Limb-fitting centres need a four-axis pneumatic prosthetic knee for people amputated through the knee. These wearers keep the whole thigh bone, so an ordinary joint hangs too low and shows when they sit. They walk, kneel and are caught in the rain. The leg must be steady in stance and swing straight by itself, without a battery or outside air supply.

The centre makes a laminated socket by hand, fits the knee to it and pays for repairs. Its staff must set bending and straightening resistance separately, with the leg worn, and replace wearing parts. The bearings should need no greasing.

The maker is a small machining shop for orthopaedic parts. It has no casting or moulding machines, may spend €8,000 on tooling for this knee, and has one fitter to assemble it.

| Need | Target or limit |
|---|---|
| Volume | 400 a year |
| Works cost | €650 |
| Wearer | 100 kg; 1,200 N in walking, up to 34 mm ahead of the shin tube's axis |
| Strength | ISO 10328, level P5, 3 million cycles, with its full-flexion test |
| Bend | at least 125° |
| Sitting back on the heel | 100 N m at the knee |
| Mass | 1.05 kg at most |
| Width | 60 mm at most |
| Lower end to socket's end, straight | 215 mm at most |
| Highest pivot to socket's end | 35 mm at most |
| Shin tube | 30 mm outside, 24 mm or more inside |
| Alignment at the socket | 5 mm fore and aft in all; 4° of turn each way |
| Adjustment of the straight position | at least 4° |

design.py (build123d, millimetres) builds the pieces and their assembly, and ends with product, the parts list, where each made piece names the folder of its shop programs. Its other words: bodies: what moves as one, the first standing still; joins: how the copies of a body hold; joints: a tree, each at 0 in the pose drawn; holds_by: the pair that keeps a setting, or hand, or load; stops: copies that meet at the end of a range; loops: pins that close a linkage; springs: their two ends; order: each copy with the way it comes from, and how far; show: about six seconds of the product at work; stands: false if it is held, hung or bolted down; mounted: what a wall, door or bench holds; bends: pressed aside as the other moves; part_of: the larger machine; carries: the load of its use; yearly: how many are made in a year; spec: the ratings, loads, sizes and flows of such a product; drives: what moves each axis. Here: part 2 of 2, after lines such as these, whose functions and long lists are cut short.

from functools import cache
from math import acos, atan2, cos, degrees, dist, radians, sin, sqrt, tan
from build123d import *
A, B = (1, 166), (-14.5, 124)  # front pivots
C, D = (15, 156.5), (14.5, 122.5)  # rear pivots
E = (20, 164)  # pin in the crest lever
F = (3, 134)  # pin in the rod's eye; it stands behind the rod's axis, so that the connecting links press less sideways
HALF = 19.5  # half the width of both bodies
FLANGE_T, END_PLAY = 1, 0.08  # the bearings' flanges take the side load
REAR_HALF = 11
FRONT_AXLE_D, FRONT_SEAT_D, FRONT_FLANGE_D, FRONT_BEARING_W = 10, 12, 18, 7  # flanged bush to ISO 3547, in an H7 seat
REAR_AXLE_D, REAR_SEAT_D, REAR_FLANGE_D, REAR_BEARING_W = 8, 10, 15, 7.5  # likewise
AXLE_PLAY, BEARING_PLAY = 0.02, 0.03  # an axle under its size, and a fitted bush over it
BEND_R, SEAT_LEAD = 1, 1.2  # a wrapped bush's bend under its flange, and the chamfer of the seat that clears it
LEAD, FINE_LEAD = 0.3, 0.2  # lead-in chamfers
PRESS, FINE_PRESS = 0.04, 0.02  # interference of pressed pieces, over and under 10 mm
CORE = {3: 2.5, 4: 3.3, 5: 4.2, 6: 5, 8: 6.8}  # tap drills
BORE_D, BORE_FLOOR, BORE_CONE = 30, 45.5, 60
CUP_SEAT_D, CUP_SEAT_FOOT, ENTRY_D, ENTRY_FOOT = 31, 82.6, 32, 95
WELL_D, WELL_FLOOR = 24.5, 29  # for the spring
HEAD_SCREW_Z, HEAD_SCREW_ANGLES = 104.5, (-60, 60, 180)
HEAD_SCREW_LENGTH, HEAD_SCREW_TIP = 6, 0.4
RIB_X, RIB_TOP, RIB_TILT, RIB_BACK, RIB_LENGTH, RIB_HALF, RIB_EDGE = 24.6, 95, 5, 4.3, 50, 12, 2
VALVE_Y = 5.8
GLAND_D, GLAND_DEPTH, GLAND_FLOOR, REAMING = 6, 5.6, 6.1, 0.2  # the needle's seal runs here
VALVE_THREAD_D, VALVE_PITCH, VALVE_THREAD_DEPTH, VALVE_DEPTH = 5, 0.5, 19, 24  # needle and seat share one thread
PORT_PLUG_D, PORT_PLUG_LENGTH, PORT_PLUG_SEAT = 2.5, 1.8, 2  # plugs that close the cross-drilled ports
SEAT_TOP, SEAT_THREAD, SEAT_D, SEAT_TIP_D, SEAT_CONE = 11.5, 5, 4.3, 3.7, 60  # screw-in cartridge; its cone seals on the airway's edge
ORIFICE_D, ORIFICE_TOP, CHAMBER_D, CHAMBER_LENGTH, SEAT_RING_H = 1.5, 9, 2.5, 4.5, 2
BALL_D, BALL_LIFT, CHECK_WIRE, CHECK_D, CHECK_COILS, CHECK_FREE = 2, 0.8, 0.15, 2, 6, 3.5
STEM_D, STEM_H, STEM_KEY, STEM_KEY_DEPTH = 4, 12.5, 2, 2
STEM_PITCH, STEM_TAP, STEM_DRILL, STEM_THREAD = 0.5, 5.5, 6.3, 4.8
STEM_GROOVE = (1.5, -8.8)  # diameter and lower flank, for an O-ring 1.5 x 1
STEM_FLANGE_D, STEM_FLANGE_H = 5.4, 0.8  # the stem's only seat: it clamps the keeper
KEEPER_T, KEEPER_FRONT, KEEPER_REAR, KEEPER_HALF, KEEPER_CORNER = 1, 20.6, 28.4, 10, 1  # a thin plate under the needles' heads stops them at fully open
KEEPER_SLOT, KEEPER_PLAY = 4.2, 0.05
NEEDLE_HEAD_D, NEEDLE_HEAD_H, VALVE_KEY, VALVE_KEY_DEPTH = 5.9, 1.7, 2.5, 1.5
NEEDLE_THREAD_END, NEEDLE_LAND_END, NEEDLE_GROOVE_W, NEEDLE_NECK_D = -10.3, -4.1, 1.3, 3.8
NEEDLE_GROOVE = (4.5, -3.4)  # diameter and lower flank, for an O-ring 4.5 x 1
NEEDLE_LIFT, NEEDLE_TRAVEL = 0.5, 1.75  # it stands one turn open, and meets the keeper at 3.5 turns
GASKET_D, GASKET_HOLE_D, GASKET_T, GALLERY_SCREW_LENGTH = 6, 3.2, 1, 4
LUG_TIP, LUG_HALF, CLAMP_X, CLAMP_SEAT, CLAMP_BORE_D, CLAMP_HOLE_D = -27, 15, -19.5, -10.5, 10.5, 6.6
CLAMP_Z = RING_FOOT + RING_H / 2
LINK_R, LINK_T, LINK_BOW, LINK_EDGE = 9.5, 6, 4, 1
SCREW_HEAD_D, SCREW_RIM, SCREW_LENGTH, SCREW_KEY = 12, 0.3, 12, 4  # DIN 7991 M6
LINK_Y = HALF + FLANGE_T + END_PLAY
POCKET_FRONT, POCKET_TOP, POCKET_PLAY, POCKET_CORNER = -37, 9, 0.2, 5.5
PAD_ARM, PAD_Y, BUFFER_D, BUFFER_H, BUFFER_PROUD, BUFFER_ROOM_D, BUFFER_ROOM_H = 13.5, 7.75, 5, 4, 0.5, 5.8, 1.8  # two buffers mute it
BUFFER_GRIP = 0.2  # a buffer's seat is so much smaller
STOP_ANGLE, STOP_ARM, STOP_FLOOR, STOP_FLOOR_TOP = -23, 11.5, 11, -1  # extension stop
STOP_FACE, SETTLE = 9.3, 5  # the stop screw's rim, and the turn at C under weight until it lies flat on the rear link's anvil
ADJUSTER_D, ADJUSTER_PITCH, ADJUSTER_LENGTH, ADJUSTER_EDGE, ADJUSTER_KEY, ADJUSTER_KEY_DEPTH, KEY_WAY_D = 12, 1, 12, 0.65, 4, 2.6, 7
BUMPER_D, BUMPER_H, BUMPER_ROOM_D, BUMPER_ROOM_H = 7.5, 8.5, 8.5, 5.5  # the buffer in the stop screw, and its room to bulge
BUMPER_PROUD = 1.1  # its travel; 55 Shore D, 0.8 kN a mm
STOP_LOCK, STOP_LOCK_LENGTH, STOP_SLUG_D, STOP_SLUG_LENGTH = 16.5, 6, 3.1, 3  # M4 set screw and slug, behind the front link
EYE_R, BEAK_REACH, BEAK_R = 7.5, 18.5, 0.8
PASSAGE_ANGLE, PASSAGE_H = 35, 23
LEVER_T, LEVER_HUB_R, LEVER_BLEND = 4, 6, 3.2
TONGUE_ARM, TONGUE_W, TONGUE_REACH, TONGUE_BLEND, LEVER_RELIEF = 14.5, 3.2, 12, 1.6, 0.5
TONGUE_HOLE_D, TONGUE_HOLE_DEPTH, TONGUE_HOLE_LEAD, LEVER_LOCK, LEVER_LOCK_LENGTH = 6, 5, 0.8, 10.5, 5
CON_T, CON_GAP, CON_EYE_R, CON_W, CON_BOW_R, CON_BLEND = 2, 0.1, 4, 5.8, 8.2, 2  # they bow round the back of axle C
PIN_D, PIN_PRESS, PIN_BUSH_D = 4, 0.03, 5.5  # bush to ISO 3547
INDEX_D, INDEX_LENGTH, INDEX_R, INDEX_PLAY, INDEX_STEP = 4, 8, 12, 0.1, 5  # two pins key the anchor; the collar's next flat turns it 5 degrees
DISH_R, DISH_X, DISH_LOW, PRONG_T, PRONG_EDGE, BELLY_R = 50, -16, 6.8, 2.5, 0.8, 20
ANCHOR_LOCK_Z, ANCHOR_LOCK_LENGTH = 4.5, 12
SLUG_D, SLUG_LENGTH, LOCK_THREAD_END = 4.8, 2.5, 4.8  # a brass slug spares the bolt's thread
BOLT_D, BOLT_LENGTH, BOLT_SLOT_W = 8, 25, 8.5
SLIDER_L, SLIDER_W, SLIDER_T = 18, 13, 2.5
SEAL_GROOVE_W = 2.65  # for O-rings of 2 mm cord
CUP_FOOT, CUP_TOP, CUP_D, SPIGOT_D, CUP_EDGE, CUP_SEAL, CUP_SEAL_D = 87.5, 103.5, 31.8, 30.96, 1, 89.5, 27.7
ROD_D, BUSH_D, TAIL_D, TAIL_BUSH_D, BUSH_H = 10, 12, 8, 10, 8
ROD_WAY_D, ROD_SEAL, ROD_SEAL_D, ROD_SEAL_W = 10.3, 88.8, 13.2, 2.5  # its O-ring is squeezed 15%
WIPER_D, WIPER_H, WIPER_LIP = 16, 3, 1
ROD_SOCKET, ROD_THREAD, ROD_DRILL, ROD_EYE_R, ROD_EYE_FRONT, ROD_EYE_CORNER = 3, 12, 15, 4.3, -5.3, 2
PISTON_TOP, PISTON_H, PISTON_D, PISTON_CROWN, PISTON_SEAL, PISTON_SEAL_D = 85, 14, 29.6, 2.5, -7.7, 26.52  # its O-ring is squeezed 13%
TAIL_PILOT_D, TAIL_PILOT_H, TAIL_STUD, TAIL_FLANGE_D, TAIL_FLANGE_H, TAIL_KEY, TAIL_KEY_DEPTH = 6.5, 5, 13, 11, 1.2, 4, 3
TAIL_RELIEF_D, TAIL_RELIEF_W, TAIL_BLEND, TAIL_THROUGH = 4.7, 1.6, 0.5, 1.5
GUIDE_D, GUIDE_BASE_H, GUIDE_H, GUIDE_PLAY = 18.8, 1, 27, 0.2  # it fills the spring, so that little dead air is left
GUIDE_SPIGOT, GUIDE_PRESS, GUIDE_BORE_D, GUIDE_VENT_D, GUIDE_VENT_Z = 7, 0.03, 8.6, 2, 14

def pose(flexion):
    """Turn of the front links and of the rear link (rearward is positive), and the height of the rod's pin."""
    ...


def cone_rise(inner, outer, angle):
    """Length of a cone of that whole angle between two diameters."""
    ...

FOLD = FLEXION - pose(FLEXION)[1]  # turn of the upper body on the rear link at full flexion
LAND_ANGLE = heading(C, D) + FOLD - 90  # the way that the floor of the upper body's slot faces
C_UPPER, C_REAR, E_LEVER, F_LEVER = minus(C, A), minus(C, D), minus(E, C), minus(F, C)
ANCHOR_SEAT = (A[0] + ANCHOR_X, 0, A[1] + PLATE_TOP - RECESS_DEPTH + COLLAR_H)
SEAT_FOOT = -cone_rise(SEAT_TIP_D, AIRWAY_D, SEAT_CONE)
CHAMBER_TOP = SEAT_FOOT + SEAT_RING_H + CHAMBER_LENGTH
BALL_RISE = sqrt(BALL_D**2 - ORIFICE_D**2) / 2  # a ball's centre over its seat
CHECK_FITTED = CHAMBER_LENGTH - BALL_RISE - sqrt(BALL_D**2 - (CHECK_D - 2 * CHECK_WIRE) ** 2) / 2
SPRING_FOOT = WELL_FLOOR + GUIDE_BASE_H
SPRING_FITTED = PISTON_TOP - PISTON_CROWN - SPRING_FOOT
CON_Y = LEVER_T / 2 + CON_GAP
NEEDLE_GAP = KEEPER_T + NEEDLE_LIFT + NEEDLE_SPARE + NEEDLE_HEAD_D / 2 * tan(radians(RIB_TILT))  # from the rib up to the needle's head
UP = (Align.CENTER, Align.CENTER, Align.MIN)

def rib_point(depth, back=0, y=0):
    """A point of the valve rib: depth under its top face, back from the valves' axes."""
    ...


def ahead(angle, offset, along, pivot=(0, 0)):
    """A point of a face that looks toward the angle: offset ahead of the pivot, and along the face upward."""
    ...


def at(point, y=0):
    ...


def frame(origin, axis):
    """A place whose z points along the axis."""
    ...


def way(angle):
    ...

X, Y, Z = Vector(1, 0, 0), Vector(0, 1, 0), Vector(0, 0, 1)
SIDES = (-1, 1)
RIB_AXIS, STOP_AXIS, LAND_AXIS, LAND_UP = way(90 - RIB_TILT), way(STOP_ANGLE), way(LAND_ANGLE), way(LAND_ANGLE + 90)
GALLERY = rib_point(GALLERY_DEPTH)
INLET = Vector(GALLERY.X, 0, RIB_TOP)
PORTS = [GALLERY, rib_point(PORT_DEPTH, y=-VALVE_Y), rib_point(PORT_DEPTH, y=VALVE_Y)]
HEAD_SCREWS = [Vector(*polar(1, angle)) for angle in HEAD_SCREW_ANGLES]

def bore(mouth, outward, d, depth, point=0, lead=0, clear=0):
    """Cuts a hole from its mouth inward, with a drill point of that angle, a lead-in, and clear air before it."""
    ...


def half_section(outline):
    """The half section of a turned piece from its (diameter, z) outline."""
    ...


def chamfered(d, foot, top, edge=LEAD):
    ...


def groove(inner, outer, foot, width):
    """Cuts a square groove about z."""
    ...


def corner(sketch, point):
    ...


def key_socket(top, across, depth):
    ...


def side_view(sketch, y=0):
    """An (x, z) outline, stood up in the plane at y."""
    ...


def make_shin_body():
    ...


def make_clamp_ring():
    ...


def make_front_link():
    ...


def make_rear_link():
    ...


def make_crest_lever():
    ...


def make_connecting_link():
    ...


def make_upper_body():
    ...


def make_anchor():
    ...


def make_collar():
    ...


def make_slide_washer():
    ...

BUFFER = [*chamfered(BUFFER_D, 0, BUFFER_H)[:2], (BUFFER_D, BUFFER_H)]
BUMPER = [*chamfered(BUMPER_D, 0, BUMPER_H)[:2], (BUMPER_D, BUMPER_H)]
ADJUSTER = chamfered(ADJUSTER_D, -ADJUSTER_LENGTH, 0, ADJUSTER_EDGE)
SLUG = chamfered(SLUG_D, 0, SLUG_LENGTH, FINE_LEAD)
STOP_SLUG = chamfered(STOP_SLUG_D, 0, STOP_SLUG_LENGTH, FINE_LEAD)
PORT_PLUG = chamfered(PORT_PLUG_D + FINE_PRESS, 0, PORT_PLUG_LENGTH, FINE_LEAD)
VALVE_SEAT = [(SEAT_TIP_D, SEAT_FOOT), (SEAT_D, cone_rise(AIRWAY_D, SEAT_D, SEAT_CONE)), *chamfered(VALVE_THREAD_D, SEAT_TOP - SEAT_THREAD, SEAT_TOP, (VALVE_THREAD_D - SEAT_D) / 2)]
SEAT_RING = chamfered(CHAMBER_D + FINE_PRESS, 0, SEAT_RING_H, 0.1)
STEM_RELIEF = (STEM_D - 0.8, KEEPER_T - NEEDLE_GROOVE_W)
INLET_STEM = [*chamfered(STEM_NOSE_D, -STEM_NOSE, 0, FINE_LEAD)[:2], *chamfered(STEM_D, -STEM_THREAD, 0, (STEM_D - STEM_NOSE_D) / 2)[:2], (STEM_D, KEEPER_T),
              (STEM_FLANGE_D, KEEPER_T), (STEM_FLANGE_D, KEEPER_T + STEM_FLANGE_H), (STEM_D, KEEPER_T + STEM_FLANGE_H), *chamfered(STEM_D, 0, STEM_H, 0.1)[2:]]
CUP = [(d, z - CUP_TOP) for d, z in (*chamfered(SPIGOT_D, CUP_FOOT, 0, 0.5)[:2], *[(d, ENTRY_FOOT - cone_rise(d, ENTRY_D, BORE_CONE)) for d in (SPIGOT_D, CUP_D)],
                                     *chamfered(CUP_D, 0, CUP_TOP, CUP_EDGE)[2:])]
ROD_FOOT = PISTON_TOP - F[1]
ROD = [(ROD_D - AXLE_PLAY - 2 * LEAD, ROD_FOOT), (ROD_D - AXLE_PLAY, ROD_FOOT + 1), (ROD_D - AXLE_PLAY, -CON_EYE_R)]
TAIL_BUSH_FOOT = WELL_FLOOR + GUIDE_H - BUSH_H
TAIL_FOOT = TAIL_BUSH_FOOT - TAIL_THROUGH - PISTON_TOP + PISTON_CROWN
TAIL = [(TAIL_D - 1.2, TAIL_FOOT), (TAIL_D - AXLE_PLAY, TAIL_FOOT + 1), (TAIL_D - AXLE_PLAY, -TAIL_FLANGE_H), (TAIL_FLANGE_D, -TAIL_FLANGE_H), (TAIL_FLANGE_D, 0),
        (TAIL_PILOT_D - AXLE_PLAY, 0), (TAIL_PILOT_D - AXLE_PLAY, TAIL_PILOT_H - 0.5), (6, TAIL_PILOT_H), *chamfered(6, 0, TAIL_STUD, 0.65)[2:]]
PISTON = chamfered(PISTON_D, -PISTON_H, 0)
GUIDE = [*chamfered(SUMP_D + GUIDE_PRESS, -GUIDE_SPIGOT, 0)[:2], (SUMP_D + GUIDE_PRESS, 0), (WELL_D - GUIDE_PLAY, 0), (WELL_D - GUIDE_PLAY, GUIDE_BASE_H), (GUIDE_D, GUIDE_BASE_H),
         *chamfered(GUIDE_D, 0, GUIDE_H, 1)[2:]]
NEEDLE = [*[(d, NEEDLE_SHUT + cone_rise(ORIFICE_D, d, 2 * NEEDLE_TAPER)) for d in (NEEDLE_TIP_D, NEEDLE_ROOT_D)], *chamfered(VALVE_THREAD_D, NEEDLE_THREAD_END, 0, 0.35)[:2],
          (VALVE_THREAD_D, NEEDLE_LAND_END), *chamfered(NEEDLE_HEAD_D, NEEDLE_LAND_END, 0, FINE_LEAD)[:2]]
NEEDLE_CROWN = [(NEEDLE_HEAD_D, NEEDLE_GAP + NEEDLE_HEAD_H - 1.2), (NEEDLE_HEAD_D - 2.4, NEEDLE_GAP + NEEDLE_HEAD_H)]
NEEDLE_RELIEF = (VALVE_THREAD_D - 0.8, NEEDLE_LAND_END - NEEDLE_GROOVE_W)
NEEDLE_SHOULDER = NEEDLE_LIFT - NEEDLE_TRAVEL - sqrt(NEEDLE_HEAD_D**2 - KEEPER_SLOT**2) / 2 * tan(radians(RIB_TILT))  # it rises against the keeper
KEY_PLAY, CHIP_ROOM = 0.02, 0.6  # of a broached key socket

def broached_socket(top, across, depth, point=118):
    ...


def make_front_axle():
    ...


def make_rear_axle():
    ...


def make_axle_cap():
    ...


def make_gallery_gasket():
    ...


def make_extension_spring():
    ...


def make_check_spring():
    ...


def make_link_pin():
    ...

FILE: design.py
@cache
def rod_eye_outline():
    with BuildSketch(mode=Mode.PRIVATE) as outline:
        with Locations((ROD_EYE_FRONT, -CON_EYE_R)):
            Rectangle(F[0] + ROD_EYE_R - ROD_EYE_FRONT, CON_EYE_R + ROD_EYE_R, align=Align.MIN)
        fillet(corner(outline, (F[0] + ROD_EYE_R, ROD_EYE_R)), ROD_EYE_R)
        fillet(corner(outline, (ROD_EYE_FRONT, ROD_EYE_R)), ROD_EYE_CORNER)
    return outline.sketch


@cache
def make_piston_rod():
    with BuildPart() as rod:
        revolve(half_section(ROD), axis=Axis.Z)
        extrude(side_view(rod_eye_outline()), amount=LEVER_T / 2, both=True)
        with Locations(*[(0, s * (LEVER_T + ROD_D) / 2, -ROD_EYE_R) for s in SIDES]):
            Box(2 * ROD_D, ROD_D, ROD_D, align=UP, mode=Mode.SUBTRACT)
        bore((F[0], LEVER_T / 2, 0), Y, PIN_BUSH_D, LEVER_T, lead=FINE_LEAD)
        bore(Z * ROD_FOOT, -Z, CORE[6], ROD_DRILL, point=118)
        bore(Z * ROD_FOOT, -Z, 6, ROD_THREAD)
        bore(Z * ROD_FOOT, -Z, TAIL_PILOT_D, ROD_SOCKET, lead=FINE_LEAD)
    return rod.part


@cache
def make_tail_rod():
    with BuildPart() as tail:
        revolve(half_section(TAIL), axis=Axis.Z)
        fillet(tail.edges().filter_by_position(Axis.Z, -TAIL_FLANGE_H - 0.01, -TAIL_FLANGE_H + 0.01).filter_by(GeomType.CIRCLE).sort_by(SortBy.RADIUS)[0], TAIL_BLEND)
        groove(TAIL_RELIEF_D, TAIL_FLANGE_D, TAIL_PILOT_H, TAIL_RELIEF_W)
        bore(Z * TAIL_FOOT, -Z, TAIL_KEY, TAIL_KEY_DEPTH + CHIP_ROOM, point=118, lead=0.5)
        key_socket(TAIL_FOOT + TAIL_KEY_DEPTH, TAIL_KEY + KEY_PLAY, TAIL_KEY_DEPTH)
    return tail.part


@cache
def make_piston():
    with BuildPart() as piston:
        revolve(half_section(PISTON), axis=Axis.Z)
        groove(PISTON_SEAL_D, BORE_D, PISTON_SEAL, SEAL_GROOVE_W)
        bore((0, 0, -PISTON_H), -Z, WELL_D, PISTON_H - PISTON_CROWN, lead=0.5)
        bore((0, 0, -PISTON_CROWN), -Z, TAIL_PILOT_D, PISTON_CROWN, lead=LEAD)
    return piston.part


@cache
def make_cylinder_head():
    with BuildPart() as head:
        revolve(half_section(CUP), axis=Axis.Z)
        groove(CUP_SEAL_D, ENTRY_D, CUP_SEAL - CUP_TOP, SEAL_GROOVE_W)
        Hole(ROD_WAY_D / 2)
        bore((0, 0, 0), Z, WIPER_D, WIPER_H, lead=LEAD)
        bore((0, 0, -WIPER_H), Z, BUSH_D, BUSH_H, lead=LEAD)
        groove(ROD_D / 2, ROD_SEAL_D, ROD_SEAL - CUP_TOP, ROD_SEAL_W)
    return head.part


@cache
def make_spring_guide():
    with BuildPart() as guide:
        revolve(half_section(GUIDE), axis=Axis.Z)
        Hole(GUIDE_BORE_D / 2)
        bore((0, 0, GUIDE_H), Z, TAIL_BUSH_D, BUSH_H, lead=LEAD)
        bore((GUIDE_D / 2, 0, GUIDE_VENT_Z), X, GUIDE_VENT_D, GUIDE_D / 2, clear=1)  # vents the room under the tail rod
    return guide.part


@cache
def make_valve_needle():
    top = NEEDLE_CROWN[1][1]
    with BuildPart() as needle:
        with BuildSketch(Plane.XZ):
            with BuildLine():
                side = Polyline((NEEDLE_CROWN[1][0] / 2, top), (0, top), (0, NEEDLE[0][1]), *[(d / 2, z) for d, z in NEEDLE + NEEDLE_CROWN[:1]])
                RadiusArc(side @ 1, side @ 0, NEEDLE_CROWN[0][1] - top)
            make_face()
        revolve(axis=Axis.Z)
        for d, foot in (NEEDLE_RELIEF, NEEDLE_GROOVE):
            groove(d, 2 * NEEDLE_HEAD_D, foot, NEEDLE_GROOVE_W)
        groove(NEEDLE_NECK_D, 2 * NEEDLE_HEAD_D, NEEDLE_SHOULDER, NEEDLE_GAP - NEEDLE_SHOULDER)
        broached_socket(top, VALVE_KEY, VALVE_KEY_DEPTH)
    return needle.part


@cache
def keeper_outline():
    """A comb that slides into the necks of both needles, from the inlet's axis."""
    front, rear, needle = (x - INLET.X for x in (KEEPER_FRONT, KEEPER_REAR, RIB_X))
    with BuildSketch(mode=Mode.PRIVATE) as outline:
        with Locations(((front + rear) / 2, 0)):
            RectangleRounded(rear - front, 2 * KEEPER_HALF, KEEPER_CORNER)
        for s in SIDES:
            SlotCenterPoint((front, s * VALVE_Y), (needle, s * VALVE_Y), KEEPER_SLOT, mode=Mode.SUBTRACT)
    return outline.sketch


@cache
def make_needle_keeper():
    with BuildPart() as keeper:
        extrude(keeper_outline(), amount=KEEPER_T)
        Hole(STEM_D / 2 + KEEPER_PLAY)
    return keeper.part


@cache
def make_valve_seat():
    with BuildPart() as seat:
        revolve(half_section(VALVE_SEAT), axis=Axis.Z)
        bore(Z * SEAT_FOOT, -Z, CHAMBER_D, CHAMBER_TOP - SEAT_FOOT)
        Hole(ORIFICE_D / 2)
        broached_socket(SEAT_TOP, VALVE_KEY, SEAT_TOP - ORIFICE_TOP - CHIP_ROOM, point=0)
    return seat.part


@cache
def make_seat_ring():
    with BuildPart() as ring:
        revolve(half_section(SEAT_RING), axis=Axis.Z)
        Hole(ORIFICE_D / 2)
    return ring.part


@cache
def make_inlet_stem():
    with BuildPart() as stem:
        revolve(half_section(INLET_STEM), axis=Axis.Z)
        for d, foot in (STEM_RELIEF, STEM_GROOVE):
            groove(d, 2 * STEM_FLANGE_D, foot, NEEDLE_GROOVE_W)
        broached_socket(STEM_H, STEM_KEY, STEM_KEY_DEPTH)
    return stem.part


@cache
def make_port_plug():
    with BuildPart() as plug:
        revolve(half_section(PORT_PLUG), axis=Axis.Z)
    return plug.part


@cache
def make_lock_slug():
    with BuildPart() as slug:
        revolve(half_section(SLUG), axis=Axis.Z)
    return slug.part


@cache
def make_buffer():
    with BuildPart() as buffer:
        revolve(half_section(BUFFER), axis=Axis.Z)
    return buffer.part


@cache
def make_stop_buffer():
    with BuildPart() as buffer:
        revolve(half_section(BUMPER), axis=Axis.Z)
    return buffer.part


@cache
def make_stop_screw():
    with BuildPart() as screw:
        revolve(half_section(ADJUSTER), axis=Axis.Z)
        bore(-Z * ADJUSTER_LENGTH, -Z, BUMPER_ROOM_D, BUMPER_ROOM_H)
        bore(-Z * ADJUSTER_LENGTH, -Z, BUMPER_D - BUFFER_GRIP, BUMPER_H - BUMPER_PROUD)
        broached_socket(0, ADJUSTER_KEY, ADJUSTER_KEY_DEPTH, point=0)
    return screw.part


@cache
def make_stop_slug():
    with BuildPart() as slug:
        revolve(half_section(STOP_SLUG), axis=Axis.Z)
    return slug.part


# ---------------------------------------------------------------- bought parts
@cache
def make_link_screw():
    with BuildPart() as screw:
        revolve(half_section([(4.8, -SCREW_LENGTH), (6, 0.6 - SCREW_LENGTH), (6, -SCREW_RIM - (SCREW_HEAD_D - 6) / 2), (SCREW_HEAD_D, -SCREW_RIM), (SCREW_HEAD_D, 0)]), axis=Axis.Z)
        key_socket(0, SCREW_KEY, 2.5)
    return screw.part


@cache
def make_cap_screw(d, length, head, key):
    with BuildPart() as screw:
        revolve(half_section([(0.8 * d, -length), (d, 0.1 * d - length), (d, 0), (head, 0), (head, 0.9 * d), (head - 0.17 * d, d)]), axis=Axis.Z)
        key_socket(d, key, 0.55 * d)
    return screw.part


@cache
def make_set_screw(d, length):
    with BuildPart() as screw:
        revolve(half_section([(0.8 * d, -length), (d, 0.1 * d - length), (d, 0)]), axis=Axis.Z)
        key_socket(0, d / 2, d / 2)
    return screw.part


@cache
def make_head_screw():
    with BuildPart() as screw:
        revolve(half_section([(HEAD_SCREW_TIP, -HEAD_SCREW_LENGTH), (4, cone_rise(HEAD_SCREW_TIP, 4, 90) - HEAD_SCREW_LENGTH), (4, 0)]), axis=Axis.Z)
        key_socket(0, 2, 2)
    return screw.part


@cache
def make_gallery_screw():
    with BuildPart() as screw:
        with BuildSketch(Plane.XZ):
            with BuildLine():
                side = Polyline((1.2, 1.65), (0, 1.65), (0, -GALLERY_SCREW_LENGTH), (1.15, -GALLERY_SCREW_LENGTH), (1.5, 0.35 - GALLERY_SCREW_LENGTH), (1.5, 0), (2.85, 0), (2.85, 0.25))
                RadiusArc(side @ 1, side @ 0, -2.6)
            make_face()
        revolve(axis=Axis.Z)
        key_socket(1.65, 2, 1.05)
    return screw.part


@cache
def make_bearing(shaft, seat, flange, width):
    with BuildPart() as bearing:
        revolve(half_section([(flange, -FLANGE_T), (flange, 0), (seat + PRESS, 0), *chamfered(seat + PRESS, 0, width - FLANGE_T)[2:]]), axis=Axis.Z)
        fillet(bearing.edges().filter_by_position(Axis.Z, -0.01, 0.01).filter_by(GeomType.CIRCLE).sort_by(SortBy.RADIUS)[0], BEND_R)
        bore(-Z * FLANGE_T, -Z, shaft + BEARING_PLAY, width, lead=LEAD)
    return bearing.part


@cache
def make_link_bush():
    with BuildPart() as bush:
        revolve(half_section(chamfered(PIN_BUSH_D + FINE_PRESS, -LEVER_T / 2, LEVER_T / 2, FINE_LEAD)), axis=Axis.Z)
        Hole((PIN_D + BEARING_PLAY) / 2)
    return bush.part


@cache
def make_guide_bush(shaft, seat):
    with BuildPart() as bush:
        revolve(half_section(chamfered(seat + PRESS, 0, BUSH_H)), axis=Axis.Z)
        for s in SIDES:
            bore(Z * (1 + s) * BUSH_H / 2, s * Z, shaft + BEARING_PLAY, BUSH_H / 2, lead=LEAD)
    return bush.part


@cache
def make_dowel(d, length):
    with BuildPart() as dowel:
        revolve(half_section(chamfered(d, 0, length, FINE_LEAD)), axis=Axis.Z)
    return dowel.part


@cache
def make_rod_wiper():
    with BuildPart() as wiper:
        with BuildSketch(Plane.XZ):
            case, lip = (WIPER_D + PRESS) / 2, (ROD_D - 0.3) / 2
            Polygon((lip + 1, 0), (case - LEAD, 0), (case, LEAD), (case, WIPER_H), (lip + 1.5, WIPER_H), (lip + 0.5, WIPER_H + WIPER_LIP), (lip, WIPER_H + WIPER_LIP), (lip + 1, WIPER_H - WIPER_LIP), align=None)
        revolve(axis=Axis.Z)
    return wiper.part


@cache
def make_o_ring(inner, cord):
    with BuildPart() as ring:
        Torus((inner + cord) / 2, cord / 2)
    return ring.part


@cache
def make_ball():
    with BuildPart() as ball:
        Sphere(BALL_D / 2)
    return ball.part


# ---------------------------------------------------------------- places
SEAT = Vector(ANCHOR_SEAT)
STOP_LOCK_AT = at(ahead(STOP_ANGLE, STOP_LOCK, -STOP_ARM, C))
HEAD_SCREW_R = CUP_D / 2 - CUP_EDGE - (HEAD_SCREW_Z - CUP_TOP) + HEAD_SCREW_TIP / 2 + HEAD_SCREW_LENGTH  # the cones wedge the head down on its seat
# Each ball's seat, and the way that it lifts: flexion (air rises) and extension (air falls).
CHECKS = [(rib_point(VALVE_DEPTH - CHAMBER_TOP + CHAMBER_LENGTH, y=-VALVE_Y), RIB_AXIS), (rib_point(VALVE_DEPTH - CHAMBER_TOP, y=VALVE_Y), -RIB_AXIS)]


def lever_place(y):
    return Location(Plane(origin=at(C, y), x_dir=X, z_dir=-Y))


def link_place(s):
    middle = (at(A) + at(B)) / 2 + s * Y * LINK_Y
    return Location(Plane(origin=middle, x_dir=-s * (at(A) - at(B)), z_dir=s * Y))


if __name__ == "__main__":
    assembly = Compound(children=[
        Location() * make_shin_body(),  # Shin body-1
        Pos(0, 0, CLAMP_Z) * make_clamp_ring(),  # Clamp ring-1
        frame((CLAMP_X, CLAMP_SEAT, CLAMP_Z), -Y) * make_cap_screw(6, 25, 10, 5),  # Clamp screw-1
        Pos(at(A)) * make_upper_body(),  # Upper body-1
        Pos(at(D)) * make_rear_link(),  # Rear link-1
        *[link_place(s) * make_front_link() for s in SIDES],  # Front link
        *[frame(at(p), Y) * make_front_axle() for p in (A, B)],  # Front axle
        *[frame(at(p), -Y) * make_rear_axle() for p in (C, D)],  # Rear axle
        *[frame(at(p, s * HALF), -s * Y) * make_bearing(FRONT_AXLE_D, FRONT_SEAT_D, FRONT_FLANGE_D, FRONT_BEARING_W) for p in (A, B) for s in SIDES],  # Front bearing
        *[frame(at(p, s * REAR_HALF), -s * Y) * make_bearing(REAR_AXLE_D, REAR_SEAT_D, REAR_FLANGE_D, REAR_BEARING_W) for p in (C, D) for s in SIDES],  # Rear bearing
        *[frame(at(p, s * (LINK_Y + LINK_T)), s * Y) * make_link_screw() for p in (A, B) for s in SIDES],  # Link screw
        *[frame(at(p, s * HALF), s * Y) * make_axle_cap() for p in (C, D) for s in SIDES],  # Axle cap
        *[frame(at(ahead(LAND_ANGLE, EYE_R + BUFFER_H - BUFFER_PROUD, PAD_ARM, C), s * PAD_Y), LAND_AXIS) * make_buffer() for s in SIDES],  # Buffer
        frame(at(ahead(STOP_ANGLE, STOP_FACE + ADJUSTER_LENGTH, -STOP_ARM, C)), -STOP_AXIS) * make_stop_screw(),  # Stop screw-1
        frame(at(ahead(STOP_ANGLE, STOP_FACE + BUMPER_H - BUMPER_PROUD, -STOP_ARM, C)), STOP_AXIS) * make_stop_buffer(),  # Stop buffer-1
        frame(STOP_LOCK_AT + Y * ADJUSTER_D / 2, Y) * make_stop_slug(),  # Stop slug-1
        frame(STOP_LOCK_AT + Y * (ADJUSTER_D / 2 + STOP_SLUG_LENGTH + STOP_LOCK_LENGTH), Y) * make_set_screw(4, STOP_LOCK_LENGTH),  # Stop set screw-1
        Pos(SEAT) * make_anchor(),  # Anchor-1
        Pos(SEAT) * make_collar(),  # Collar-1
        *[Pos(SEAT + Vector(0, s * INDEX_R, -INDEX_LENGTH / 2)) * make_dowel(INDEX_D, INDEX_LENGTH) for s in SIDES],  # Index pin
        Pos(SEAT.X, 0, A[1] + POCKET_TOP - SLIDER_T) * make_slide_washer(),  # Slide washer-1
        frame((SEAT.X, 0, A[1] + POCKET_TOP - SLIDER_T), -Z) * make_cap_screw(BOLT_D, BOLT_LENGTH, 13, 6),  # Anchor bolt-1
        frame(SEAT + Vector(BOLT_D / 2, 0, ANCHOR_LOCK_Z), X) * make_lock_slug(),  # Lock slug-1
        frame(SEAT + Vector(BOLT_D / 2 + SLUG_LENGTH + ANCHOR_LOCK_LENGTH, 0, ANCHOR_LOCK_Z), X) * make_set_screw(6, ANCHOR_LOCK_LENGTH),  # Anchor set screw-1
        lever_place(0) * make_crest_lever(),  # Crest lever-1
        frame(at(ahead(LAND_ANGLE, LEVER_LOCK, TONGUE_ARM + TONGUE_W / 2 + LEVER_LOCK_LENGTH, C)), LAND_UP) * make_set_screw(3, LEVER_LOCK_LENGTH),  # Lever set screw-1
        *[lever_place(y) * make_connecting_link() for y in (-CON_Y, CON_Y + CON_T)],  # Connecting link
        *[frame(at(p), Y) * make_link_bush() for p in (E, F)],  # Link bush
        *[frame(at(p), Y) * make_link_pin() for p in (E, F)],  # Link pin
        Pos(0, 0, F[1]) * make_piston_rod(),  # Piston rod-1
        Pos(0, 0, PISTON_TOP) * make_piston(),  # Piston-1
        Pos(0, 0, PISTON_TOP - PISTON_CROWN) * make_tail_rod(),  # Tail rod-1
        Pos(0, 0, PISTON_TOP + PISTON_SEAL + SEAL_GROOVE_W / 2) * make_o_ring(26, 2),  # Piston seal-1
        Pos(0, 0, CUP_TOP) * make_cylinder_head(),  # Cylinder head-1
        Pos(0, 0, CUP_TOP - WIPER_H - BUSH_H) * make_guide_bush(ROD_D, BUSH_D),  # Rod bush-1
        Pos(0, 0, CUP_TOP - WIPER_H) * make_rod_wiper(),  # Rod wiper-1
        *[frame(outward * HEAD_SCREW_R + Z * HEAD_SCREW_Z, outward) * make_head_screw() for outward in HEAD_SCREWS],  # Head set screw
        Pos(0, 0, ROD_SEAL + ROD_SEAL_W / 2) * make_o_ring(9.8, 1.9),  # Rod seal-1
        Pos(0, 0, CUP_SEAL + SEAL_GROOVE_W / 2) * make_o_ring(27.5, 2),  # Bore seal-1
        Pos(0, 0, WELL_FLOOR) * make_spring_guide(),  # Spring guide-1
        Pos(0, 0, TAIL_BUSH_FOOT) * make_guide_bush(TAIL_D, TAIL_BUSH_D),  # Tail bush-1
        Pos(0, 0, SPRING_FOOT) * make_extension_spring(),  # Extension spring-1
        *[frame(rib_point(0, y=s * VALVE_Y), RIB_AXIS) * make_valve_needle() for s in SIDES],  # Valve needle
        *[frame(rib_point(-NEEDLE_GROOVE[1] - NEEDLE_GROOVE_W / 2, y=s * VALVE_Y), RIB_AXIS) * make_o_ring(4.5, 1) for s in SIDES],  # Needle seal
        *[frame(rib_point(VALVE_DEPTH, y=s * VALVE_Y), RIB_AXIS) * make_valve_seat() for s in SIDES],  # Valve seat
        *[frame(rib_point(VALVE_DEPTH - SEAT_FOOT, y=s * VALVE_Y), RIB_AXIS) * make_seat_ring() for s in SIDES],  # Seat ring
        *[frame(seat + lift * BALL_RISE, lift) * make_ball() for seat, lift in CHECKS],  # Check ball
        *[frame(seat + lift * CHAMBER_LENGTH, -lift) * make_check_spring() for seat, lift in CHECKS],  # Check spring
        Pos(INLET) * make_needle_keeper(),  # Needle keeper-1

        Pos(INLET) * make_inlet_stem(),  # Inlet stem-1
        Pos(INLET + Z * (STEM_GROOVE[1] + NEEDLE_GROOVE_W / 2)) * make_o_ring(1.5, 1),  # Stem seal-1
        *[frame(port + X * (RIB_BACK - PORT_PLUG_SEAT), X) * make_port_plug() for port in PORTS],  # Port plug
        frame(GALLERY + Y * RIB_HALF, Y) * make_gallery_gasket(),  # Gallery gasket-1
        frame(GALLERY + Y * (RIB_HALF + GASKET_T), Y) * make_gallery_screw(),  # Gallery screw-1
    ])


# ---------------------------------------------------------------- product
def made(name, material, finish, **more):
    return {name: {"folder": name.lower().replace(" ", "_"), "material": material, "finish": finish, **more}}


def copies(name, *numbers):
    return [f"{name}-{n}" for n in numbers]


def thread(male, d, pitch, start, end):
    return {"male": male, "d": d, "pitch": pitch, "from": list(start), "to": list(end)}


def put(names, side, travel, **more):
    return {"put": names if isinstance(names, list) else [names], "from": list(side), "travel": travel, **more}


def group(name, first, *steps):
    return {"group": name, "steps": [put(first, Z, 0), *steps]}


def both_sides(name, first, travel=20):
    return [put(f"{name}-{first + k}", s * Y, travel) for k, s in enumerate(SIDES)]


ALLOY, BLACK, STEEL = "aluminium 7075-T6", "black anodised", "stainless steel"
VALVES = ("flexion", "extension")
SHUT, OPEN = (360 * lift / VALVE_PITCH for lift in (-NEEDLE_LIFT, NEEDLE_TRAVEL - NEEDLE_LIFT))
STANCE, KNEELING = -SETTLE, round(FOLD, 1)
DRY_BUSH = {"finish": "bronze", "material": "bronze"}

# Swing: the crest lever drives the piston down 24.5 mm, on an arm of 11 mm at 60 degrees of flexion and of 6 mm at 90.
# Air rises through port, ball 1 and needle 1 to the gallery and the upper chamber; extension sends it back through needle 2 and ball 2.
# At 60 degrees spring and air resist with about 1.4 N m (needle open) to 3.4 N m (shut). Past 120 degrees the spring keeps the knee folded.
# The cylinder is closed and stands at room pressure: once, with the knee straight, the inlet stem is backed out 3 mm to free its O-ring, and screwed home again.
# Stance: the knee swings out onto the buffer in the stop screw, which takes 0.48 J; weight settles it 2 degrees further,
# until the screw's hardened rim lies flat on the rear link's hardened anvil, over 22 mm2.
# That is the most stable setting. The fitter has 1.75 turns inward, 5 degrees of the knee, over which the rim rolls on the anvil's crown; the buffer moves with the screw.
# The pivots run dry; bore, rod and O-rings take silicone grease. There are no electrics.
product = {
    "name": "Four-bar pneumatic knee for knee disarticulation",
    "yearly": 400,
    "part_of": "leg prosthesis",
    "stands": False,
    "mounted": ["Shin body-1"],
    "pieces": {
        **made("Shin body", ALLOY, BLACK, threads=[thread(False, STEM_D, STEM_PITCH, INLET, INLET - Z * STEM_TAP)] + [
            thread(False, VALVE_THREAD_D, VALVE_PITCH, rib_point(GLAND_FLOOR, y=s * VALVE_Y), rib_point(VALVE_THREAD_DEPTH, y=s * VALVE_Y)) for s in SIDES]),
        **made("Clamp ring", ALLOY, BLACK),
        **made("Upper body", ALLOY, BLACK, threads=[
            thread(False, ADJUSTER_D, ADJUSTER_PITCH, *[at(ahead(STOP_ANGLE, STOP_FLOOR + depth, -STOP_ARM, C_UPPER)) for depth in (0, ADJUSTER_LENGTH)])]),
        **made("Front link", ALLOY, BLACK),
        **made("Rear link", "stainless steel 420", "steel"),
        **made("Anchor", "stainless steel 304", "blasted stainless steel"),
        **made("Collar", "stainless steel 303", STEEL),
        **made("Slide washer", "stainless spring steel 301", STEEL),
        **made("Lock slug", "brass C360", "brass"),
        **made("Front axle", "stainless steel 420", STEEL),
        **made("Rear axle", "stainless steel 420", STEEL),
        **made("Axle cap", "acetal (POM)", "white plastic"),
        **made("Buffer", "TPU", "black rubber"),
        **made("Stop screw", "stainless steel 420", STEEL, threads=[thread(True, ADJUSTER_D, ADJUSTER_PITCH, Z * -ADJUSTER_LENGTH, Z * 0)]),
        **made("Stop buffer", "TPU", "black rubber"),
        **made("Stop slug", "brass C360", "brass"),
        **made("Crest lever", "stainless steel 420", "steel"),
        **made("Connecting link", "stainless spring steel 301", STEEL),
        **made("Link pin", "stainless steel 420", STEEL),
        **made("Piston rod", "stainless steel 420", STEEL, threads=[thread(False, 6, 1, Z * (ROD_FOOT + ROD_SOCKET), Z * (ROD_FOOT + ROD_THREAD))]),
        **made("Tail rod", "stainless steel 420", STEEL, threads=[thread(True, 6, 1, Z * (TAIL_PILOT_H + TAIL_RELIEF_W), Z * TAIL_STUD)]),  # 5 N m; its threadlocker seals it
        **made("Piston", "aluminium 6061-T6", "aluminium"),
        **made("Cylinder head", "aluminium 6061-T6", BLACK),
        **made("Spring guide", "aluminium 6061-T6", BLACK),
        **made("Extension spring", "spring steel", "steel"),  # shot-peened
        **made("Valve needle", "stainless steel 303", STEEL, threads=[thread(True, VALVE_THREAD_D, VALVE_PITCH, Z * NEEDLE_THREAD_END, Z * NEEDLE_RELIEF[1])]),
        **made("Needle keeper", "stainless spring steel 301", "blackened steel"),
        **made("Valve seat", "brass C360", "brass", threads=[thread(True, VALVE_THREAD_D, VALVE_PITCH, Z * (SEAT_TOP - SEAT_THREAD), Z * SEAT_TOP)]),
        **made("Seat ring", "brass C360", "brass"),
        **made("Check spring", "stainless steel 304", STEEL),
        **made("Inlet stem", "stainless steel 303", "blackened steel", threads=[thread(True, STEM_D, STEM_PITCH, Z * -STEM_THREAD, Z * STEM_RELIEF[1])]),
        **made("Port plug", "brass C360", "brass"),
        **made("Gallery gasket", "acetal (POM)", "black plastic"),
        "Clamp screw": {"bought": "ISO4762 M6x25", "finish": STEEL},  # A2-80, 10 N m; its shank lies in a notch of the sleeve and keys the ring
        "Anchor bolt": {"bought": f"ISO4762 M{BOLT_D}x{BOLT_LENGTH}", "finish": "zinc steel"},  # class 8.8, 25 N m
        "Link screw": {"bought": "DIN 7991 M6x12 countersunk socket screw, class 10.9", "finish": "nickel", "material": "steel", "grams": 3.4,
                       "threads": [thread(True, 6, 1, Z * -3.3, Z * -SCREW_LENGTH)]},  # 6 N m
        "Lever set screw": {"bought": f"ISO4026 M3x{LEVER_LOCK_LENGTH}", "finish": STEEL},  # 0.4 N m, once axle C is in
        "Head set screw": {"bought": f"ISO 4027 M4x{HEAD_SCREW_LENGTH} cone-point socket set screw, A2", "finish": STEEL, "material": "stainless steel", "grams": 0.4,
                           "threads": [thread(True, 4, 0.7, Z * 0, Z * -HEAD_SCREW_LENGTH)]},
        "Stop set screw": {"bought": f"ISO4026 M4x{STOP_LOCK_LENGTH}", "finish": STEEL},
        "Anchor set screw": {"bought": f"ISO4026 M6x{ANCHOR_LOCK_LENGTH}", "finish": STEEL},
        "Gallery screw": {"bought": f"ISO7380 M3x{GALLERY_SCREW_LENGTH}", "finish": STEEL},
        "Index pin": {"bought": f"ISO2338 {INDEX_D}x{INDEX_LENGTH}", "finish": STEEL},
        # 250 MPa at rest; the proof load of ISO 10328 P5 puts under 100 on them
        "Front bearing": {"bought": "flanged bush ISO 3547, PTFE-lined bronze, 10 x 12 x 7, flange 18 x 1", "grams": 3, **DRY_BUSH},
        "Rear bearing": {"bought": "flanged bush ISO 3547, PTFE-lined bronze, 8 x 10 x 7.5, flange 15 x 1", "grams": 2.4, **DRY_BUSH},
        "Link bush": {"bought": "bush ISO 3547, PTFE-lined bronze, 4 x 5.5 x 4", "grams": 0.3, **DRY_BUSH},
        "Rod bush": {"bought": "bush ISO 3547, PTFE-lined bronze, 10 x 12 x 8", "grams": 2.2, **DRY_BUSH},
        "Tail bush": {"bought": "bush ISO 3547, PTFE-lined bronze, 8 x 10 x 8", "grams": 1.8, **DRY_BUSH},
        "Rod wiper": {"bought": "press-in rod wiper 10 x 16 x 3/4, NBR", "finish": "black rubber", "material": "rubber NBR", "grams": 0.8},
        "Rod seal": {"bought": "ORING 9.8x1.9", "material": "rubber NBR"},
        "Bore seal": {"bought": "ORING 27.5x2", "material": "rubber NBR"},
        "Piston seal": {"bought": "ORING 26x2", "material": "rubber NBR"},
        "Needle seal": {"bought": "ORING 4.5x1", "material": "rubber NBR"},
        "Stem seal": {"bought": "ORING 1.5x1", "material": "rubber NBR"},
        "Check ball": {"bought": f"BALL {BALL_D}", "finish": STEEL},
    },
    "bodies": {
        "shin": ["Shin body-1"],
        "rear link": ["Rear link-1", *copies("Rear bearing", 1, 2, 3, 4)],
        "upper body": ["Upper body-1", "Anchor-1", "Collar-1", *copies("Index pin", 1, 2), "Slide washer-1", "Anchor bolt-1", "Lock slug-1", "Anchor set screw-1",
                       "Stop screw-1", "Stop buffer-1", "Stop slug-1", "Stop set screw-1", *copies("Buffer", 1, 2), "Crest lever-1", "Lever set screw-1", "Link bush-1",
                       "Rear axle-1", *copies("Axle cap", 1, 2), *copies("Front bearing", 1, 2)],
        "front links": [*copies("Front link", 1, 2), *copies("Front axle", 1, 2), *copies("Link screw", 1, 2, 3, 4)],
        "connecting link": [*copies("Connecting link", 1, 2), *copies("Link pin", 1, 2)],
        "piston": ["Piston rod-1", "Link bush-2", "Piston-1", "Tail rod-1", "Piston seal-1"],
        "flexion needle": ["Valve needle-1", "Needle seal-1"],
        "extension needle": ["Valve needle-2", "Needle seal-2"],
        "flexion ball": ["Check ball-1"],
        "extension ball": ["Check ball-2"],
    },
    # Link, anchor, lever and head screws and the tail rod take threadlocker. The port plugs are pressed in with anaerobic sealant.
    # The joins name only the clamp or the press
    "joins": [
        ["Clamp ring-1", "Shin body-1", "clamp"],
        *[[name, "Upper body-1", "press"] for name in ("Rear axle-1", *copies("Buffer", 1, 2), *copies("Front bearing", 1, 2), *copies("Axle cap", 1, 2))],
        *[[name, "Rear link-1", "press"] for name in copies("Rear bearing", 1, 2, 3, 4)],
        *[[name, "Shin body-1", "press"] for name in ("Rear axle-2", "Spring guide-1", *copies("Front bearing", 3, 4), *copies("Axle cap", 3, 4), *copies("Port plug", 1, 2, 3))],
        *[[pin, link, "press"] for pin in copies("Link pin", 1, 2) for link in copies("Connecting link", 1, 2)],
        *[[name, "Cylinder head-1", "press"] for name in ("Rod bush-1", "Rod wiper-1")],
        *[[name, "Anchor-1", "press"] for name in copies("Index pin", 1, 2)],
        *[[f"Seat ring-{k}", f"Valve seat-{k}", "press"] for k in (1, 2)],
        ["Link bush-1", "Crest lever-1", "press"],
        ["Link bush-2", "Piston rod-1", "press"],
        ["Tail bush-1", "Spring guide-1", "press"],
        ["Stop buffer-1", "Stop screw-1", "press"],
    ],
    "joints": [
        # The knee's flexion is the sum of the turns at C and D: 140 degrees at the end of C's range.
        # The stop screw, and the anchor's shift and turn, are set and locked at fitting; they stand here as fixed
        {"name": "knee C", "type": "hinge", "on": "rear link", "moves": "upper body", "at": at(C), "axis": Y, "range": [STANCE, KNEELING], "holds_by": "load"},
        {"name": "rear pivot D", "type": "hinge", "on": "shin", "moves": "rear link", "at": at(D), "axis": Y},
        {"name": "front pivot B", "type": "hinge", "on": "shin", "moves": "front links", "at": at(B), "axis": Y},
        {"name": "piston", "type": "slide", "on": "shin", "moves": "piston", "at": Z * F[1], "axis": Z},
        {"name": "rod pin", "type": "hinge", "on": "piston", "moves": "connecting link", "at": at(F), "axis": Y},
        *[{"name": f"{name} valve", "type": "screw", "on": "shin", "moves": f"{name} needle", "at": rib_point(0, y=s * VALVE_Y), "axis": RIB_AXIS, "pitch": VALVE_PITCH,
           "range": [SHUT, OPEN], "holds_by": [f"Needle seal-{k + 1}", "Shin body-1"]} for k, (name, s) in enumerate(zip(VALVES, SIDES))],
        # The flow lifts each ball against its spring, and meets no stop; the ranges are the working lifts
        *[{"name": f"{name} check", "type": "slide", "on": "shin", "moves": f"{name} ball", "at": seat, "axis": lift, "range": [0, BALL_LIFT], "holds_by": "load"}
          for name, (seat, lift) in zip(VALVES, CHECKS)],
    ],
    "drives": [],
    "loops": [{"between": ["front links", "upper body"], "at": at(A), "axis": Y}, {"between": ["connecting link", "upper body"], "at": at(E), "axis": Y}],
    "stops": [{"joint": "knee C", "at": STANCE, "between": ["Stop screw-1", "Rear link-1"]}, {"joint": "knee C", "at": KNEELING, "between": ["Upper body-1", "Rear link-1"]},
              *[{"joint": f"{name} valve", "at": end, "between": [f"Valve needle-{k + 1}", stop]}
                for k, name in enumerate(VALVES) for end, stop in ((SHUT, f"Valve seat-{k + 1}"), (OPEN, "Needle keeper-1"))]],
    "bends": [[name, "Rear link-1"] for name in ("Stop buffer-1", *copies("Buffer", 1, 2))],
    "springs": [{"copy": "Extension spring-1", "from": ["shin", Z * SPRING_FOOT], "to": ["piston", Z * (SPRING_FOOT + SPRING_FITTED)]},
                *[{"copy": f"Check spring-{k + 1}", "from": ["shin", seat + lift * CHAMBER_LENGTH], "to": [f"{name} ball", seat + lift * (CHAMBER_LENGTH - CHECK_FITTED)]}
                  for k, (name, (seat, lift)) in enumerate(zip(VALVES, CHECKS))]],
    "order": [
        put("Shin body-1", Z, 0),
        # valves: each cartridge is filled and tested on the bench
        put(copies("Port plug", 1, 2, 3), X, 10), put("Gallery gasket-1", Y, 10), put("Gallery screw-1", Y, 10),
        *[step for k, first, second in ((1, "Check spring", "Check ball"), (2, "Check ball", "Check spring")) for step in (
            group(f"cartridge {k}", f"Valve seat-{k}", *[put(f"{name}-{k}", -RIB_AXIS, 12) for name in (first, second, "Seat ring")]), put(f"@cartridge {k}", RIB_AXIS, 70),
            group(f"needle {k}", f"Valve needle-{k}", put(f"Needle seal-{k}", RIB_AXIS, 10)), put(f"@needle {k}", RIB_AXIS, 60))],
        put("Needle keeper-1", X, 12), group("stem", "Inlet stem-1", put("Stem seal-1", -Z, 5)), put("@stem", Z, 50),
        *both_sides("Front bearing", 3), group("guide", "Spring guide-1", put("Tail bush-1", Z, 12)), put("@guide", Z, 115), put("Extension spring-1", Z, 110),
        # on the bench: rear link, crest lever and rod, then cylinder head and piston on the rod, then the upper body
        group("drive", "Rear link-1", *both_sides("Rear bearing", 1), *both_sides("Rear bearing", 3),
              group("coupler", "Crest lever-1", put("Link bush-1", -Y, 10), *both_sides("Connecting link", 1, 10), put("Link pin-1", -Y, 15)),
              put("@coupler", way(PASSAGE_ANGLE), 45),
              group("rod", "Piston rod-1", put("Link bush-2", Y, 10)), put("@rod", -Z, 35), put("Link pin-2", -Y, 20),
              group("head", "Cylinder head-1", put("Rod seal-1", Z, 20), put("Rod bush-1", Z, 15), put("Rod wiper-1", Z, 10), put("Bore seal-1", -Z, 15)), put("@head", -Z, 30),
              group("piston", "Piston-1", put("Piston seal-1", Z, 15)), put("@piston", -Z, 10), put("Tail rod-1", -Z, 25),
              group("upper", "Upper body-1", *both_sides("Front bearing", 1), put(copies("Buffer", 1, 2), LAND_AXIS, 25),
                    group("stop", "Stop screw-1", put("Stop buffer-1", STOP_AXIS, 12)), put("@stop", STOP_AXIS, 40), put("Stop slug-1", Y, 20), put("Stop set screw-1", Y, 20),
                    put("Collar-1", Z, 15), group("anchor", "Anchor-1", put(copies("Index pin", 1, 2), -Z, 10)), put("@anchor", Z, 15),
                    put("Slide washer-1", -Z, 40), put("Anchor bolt-1", -Z, 60), put("Lock slug-1", X, 25), put("Anchor set screw-1", X, 25)),
              put("@upper", -LAND_AXIS, 45),
              put("Rear axle-1", -Y, 45), put("Lever set screw-1", LAND_UP, 10), *both_sides("Axle cap", 1, 10)),
        # all this goes into the shin from above; each rear axle is pressed until the ram stops on the floor of the cap's seat
        put("@drive", Z, 95),
        *[put(f"Head set screw-{k + 1}", outward, 15) for k, outward in enumerate(HEAD_SCREWS)],
        put("Rear axle-2", -Y, 45), *both_sides("Axle cap", 3, 10),
        # front links, clamp
        put(copies("Front axle", 1, 2), -Y, 50), *both_sides("Front link", 1), *both_sides("Link screw", 1), *both_sides("Link screw", 3),
        put("Clamp ring-1", -Z, 30), put("Clamp screw-1", -Y, 35),
    ],
    "show": [{"move": {"knee C": round(65 - pose(65)[1])}, "seconds": 0.9}, {"move": {"knee C": 0}, "seconds": 0.9},
             {"move": {"knee C": KNEELING}, "seconds": 2.2}, {"move": {"knee C": 0}, "seconds": 2}],
    # A 100 kg wearer, walking. The prongs are soft, to be bent to the socket; in use its laminate encases them and leads the load to the hub
    "carries": [{"on": ["Anchor-1"], "newtons": 1200}],
    "spec": {
        "grams": 940,
        "loads": [{"in": "Shin body-1", "bar": 12},
                  {"on": "Anchor-1", "newtons": 1200, "way": -Z, "at": (A[0] - 35, 0, SEAT.Z + DISH_LOW)},  # the load line runs 35 mm ahead of A
                  {"joint": "knee C", "newton_metres": 150}],  # sitting back on the heel: 100 N m at the knee
        "flows": [
            {"of": "air", "bar": 12, "in": PORTS[1] - X * 5, "out": GALLERY - X * 6, "open": {"flexion check": BALL_LIFT, "flexion valve": OPEN}, "shut": {"flexion valve": SHUT}},
            {"of": "air", "bar": 12, "in": GALLERY - X * 6, "out": PORTS[2] - X * 5, "open": {"extension check": BALL_LIFT, "extension valve": OPEN}, "shut": {"extension valve": SHUT}},
        ],
    },
}
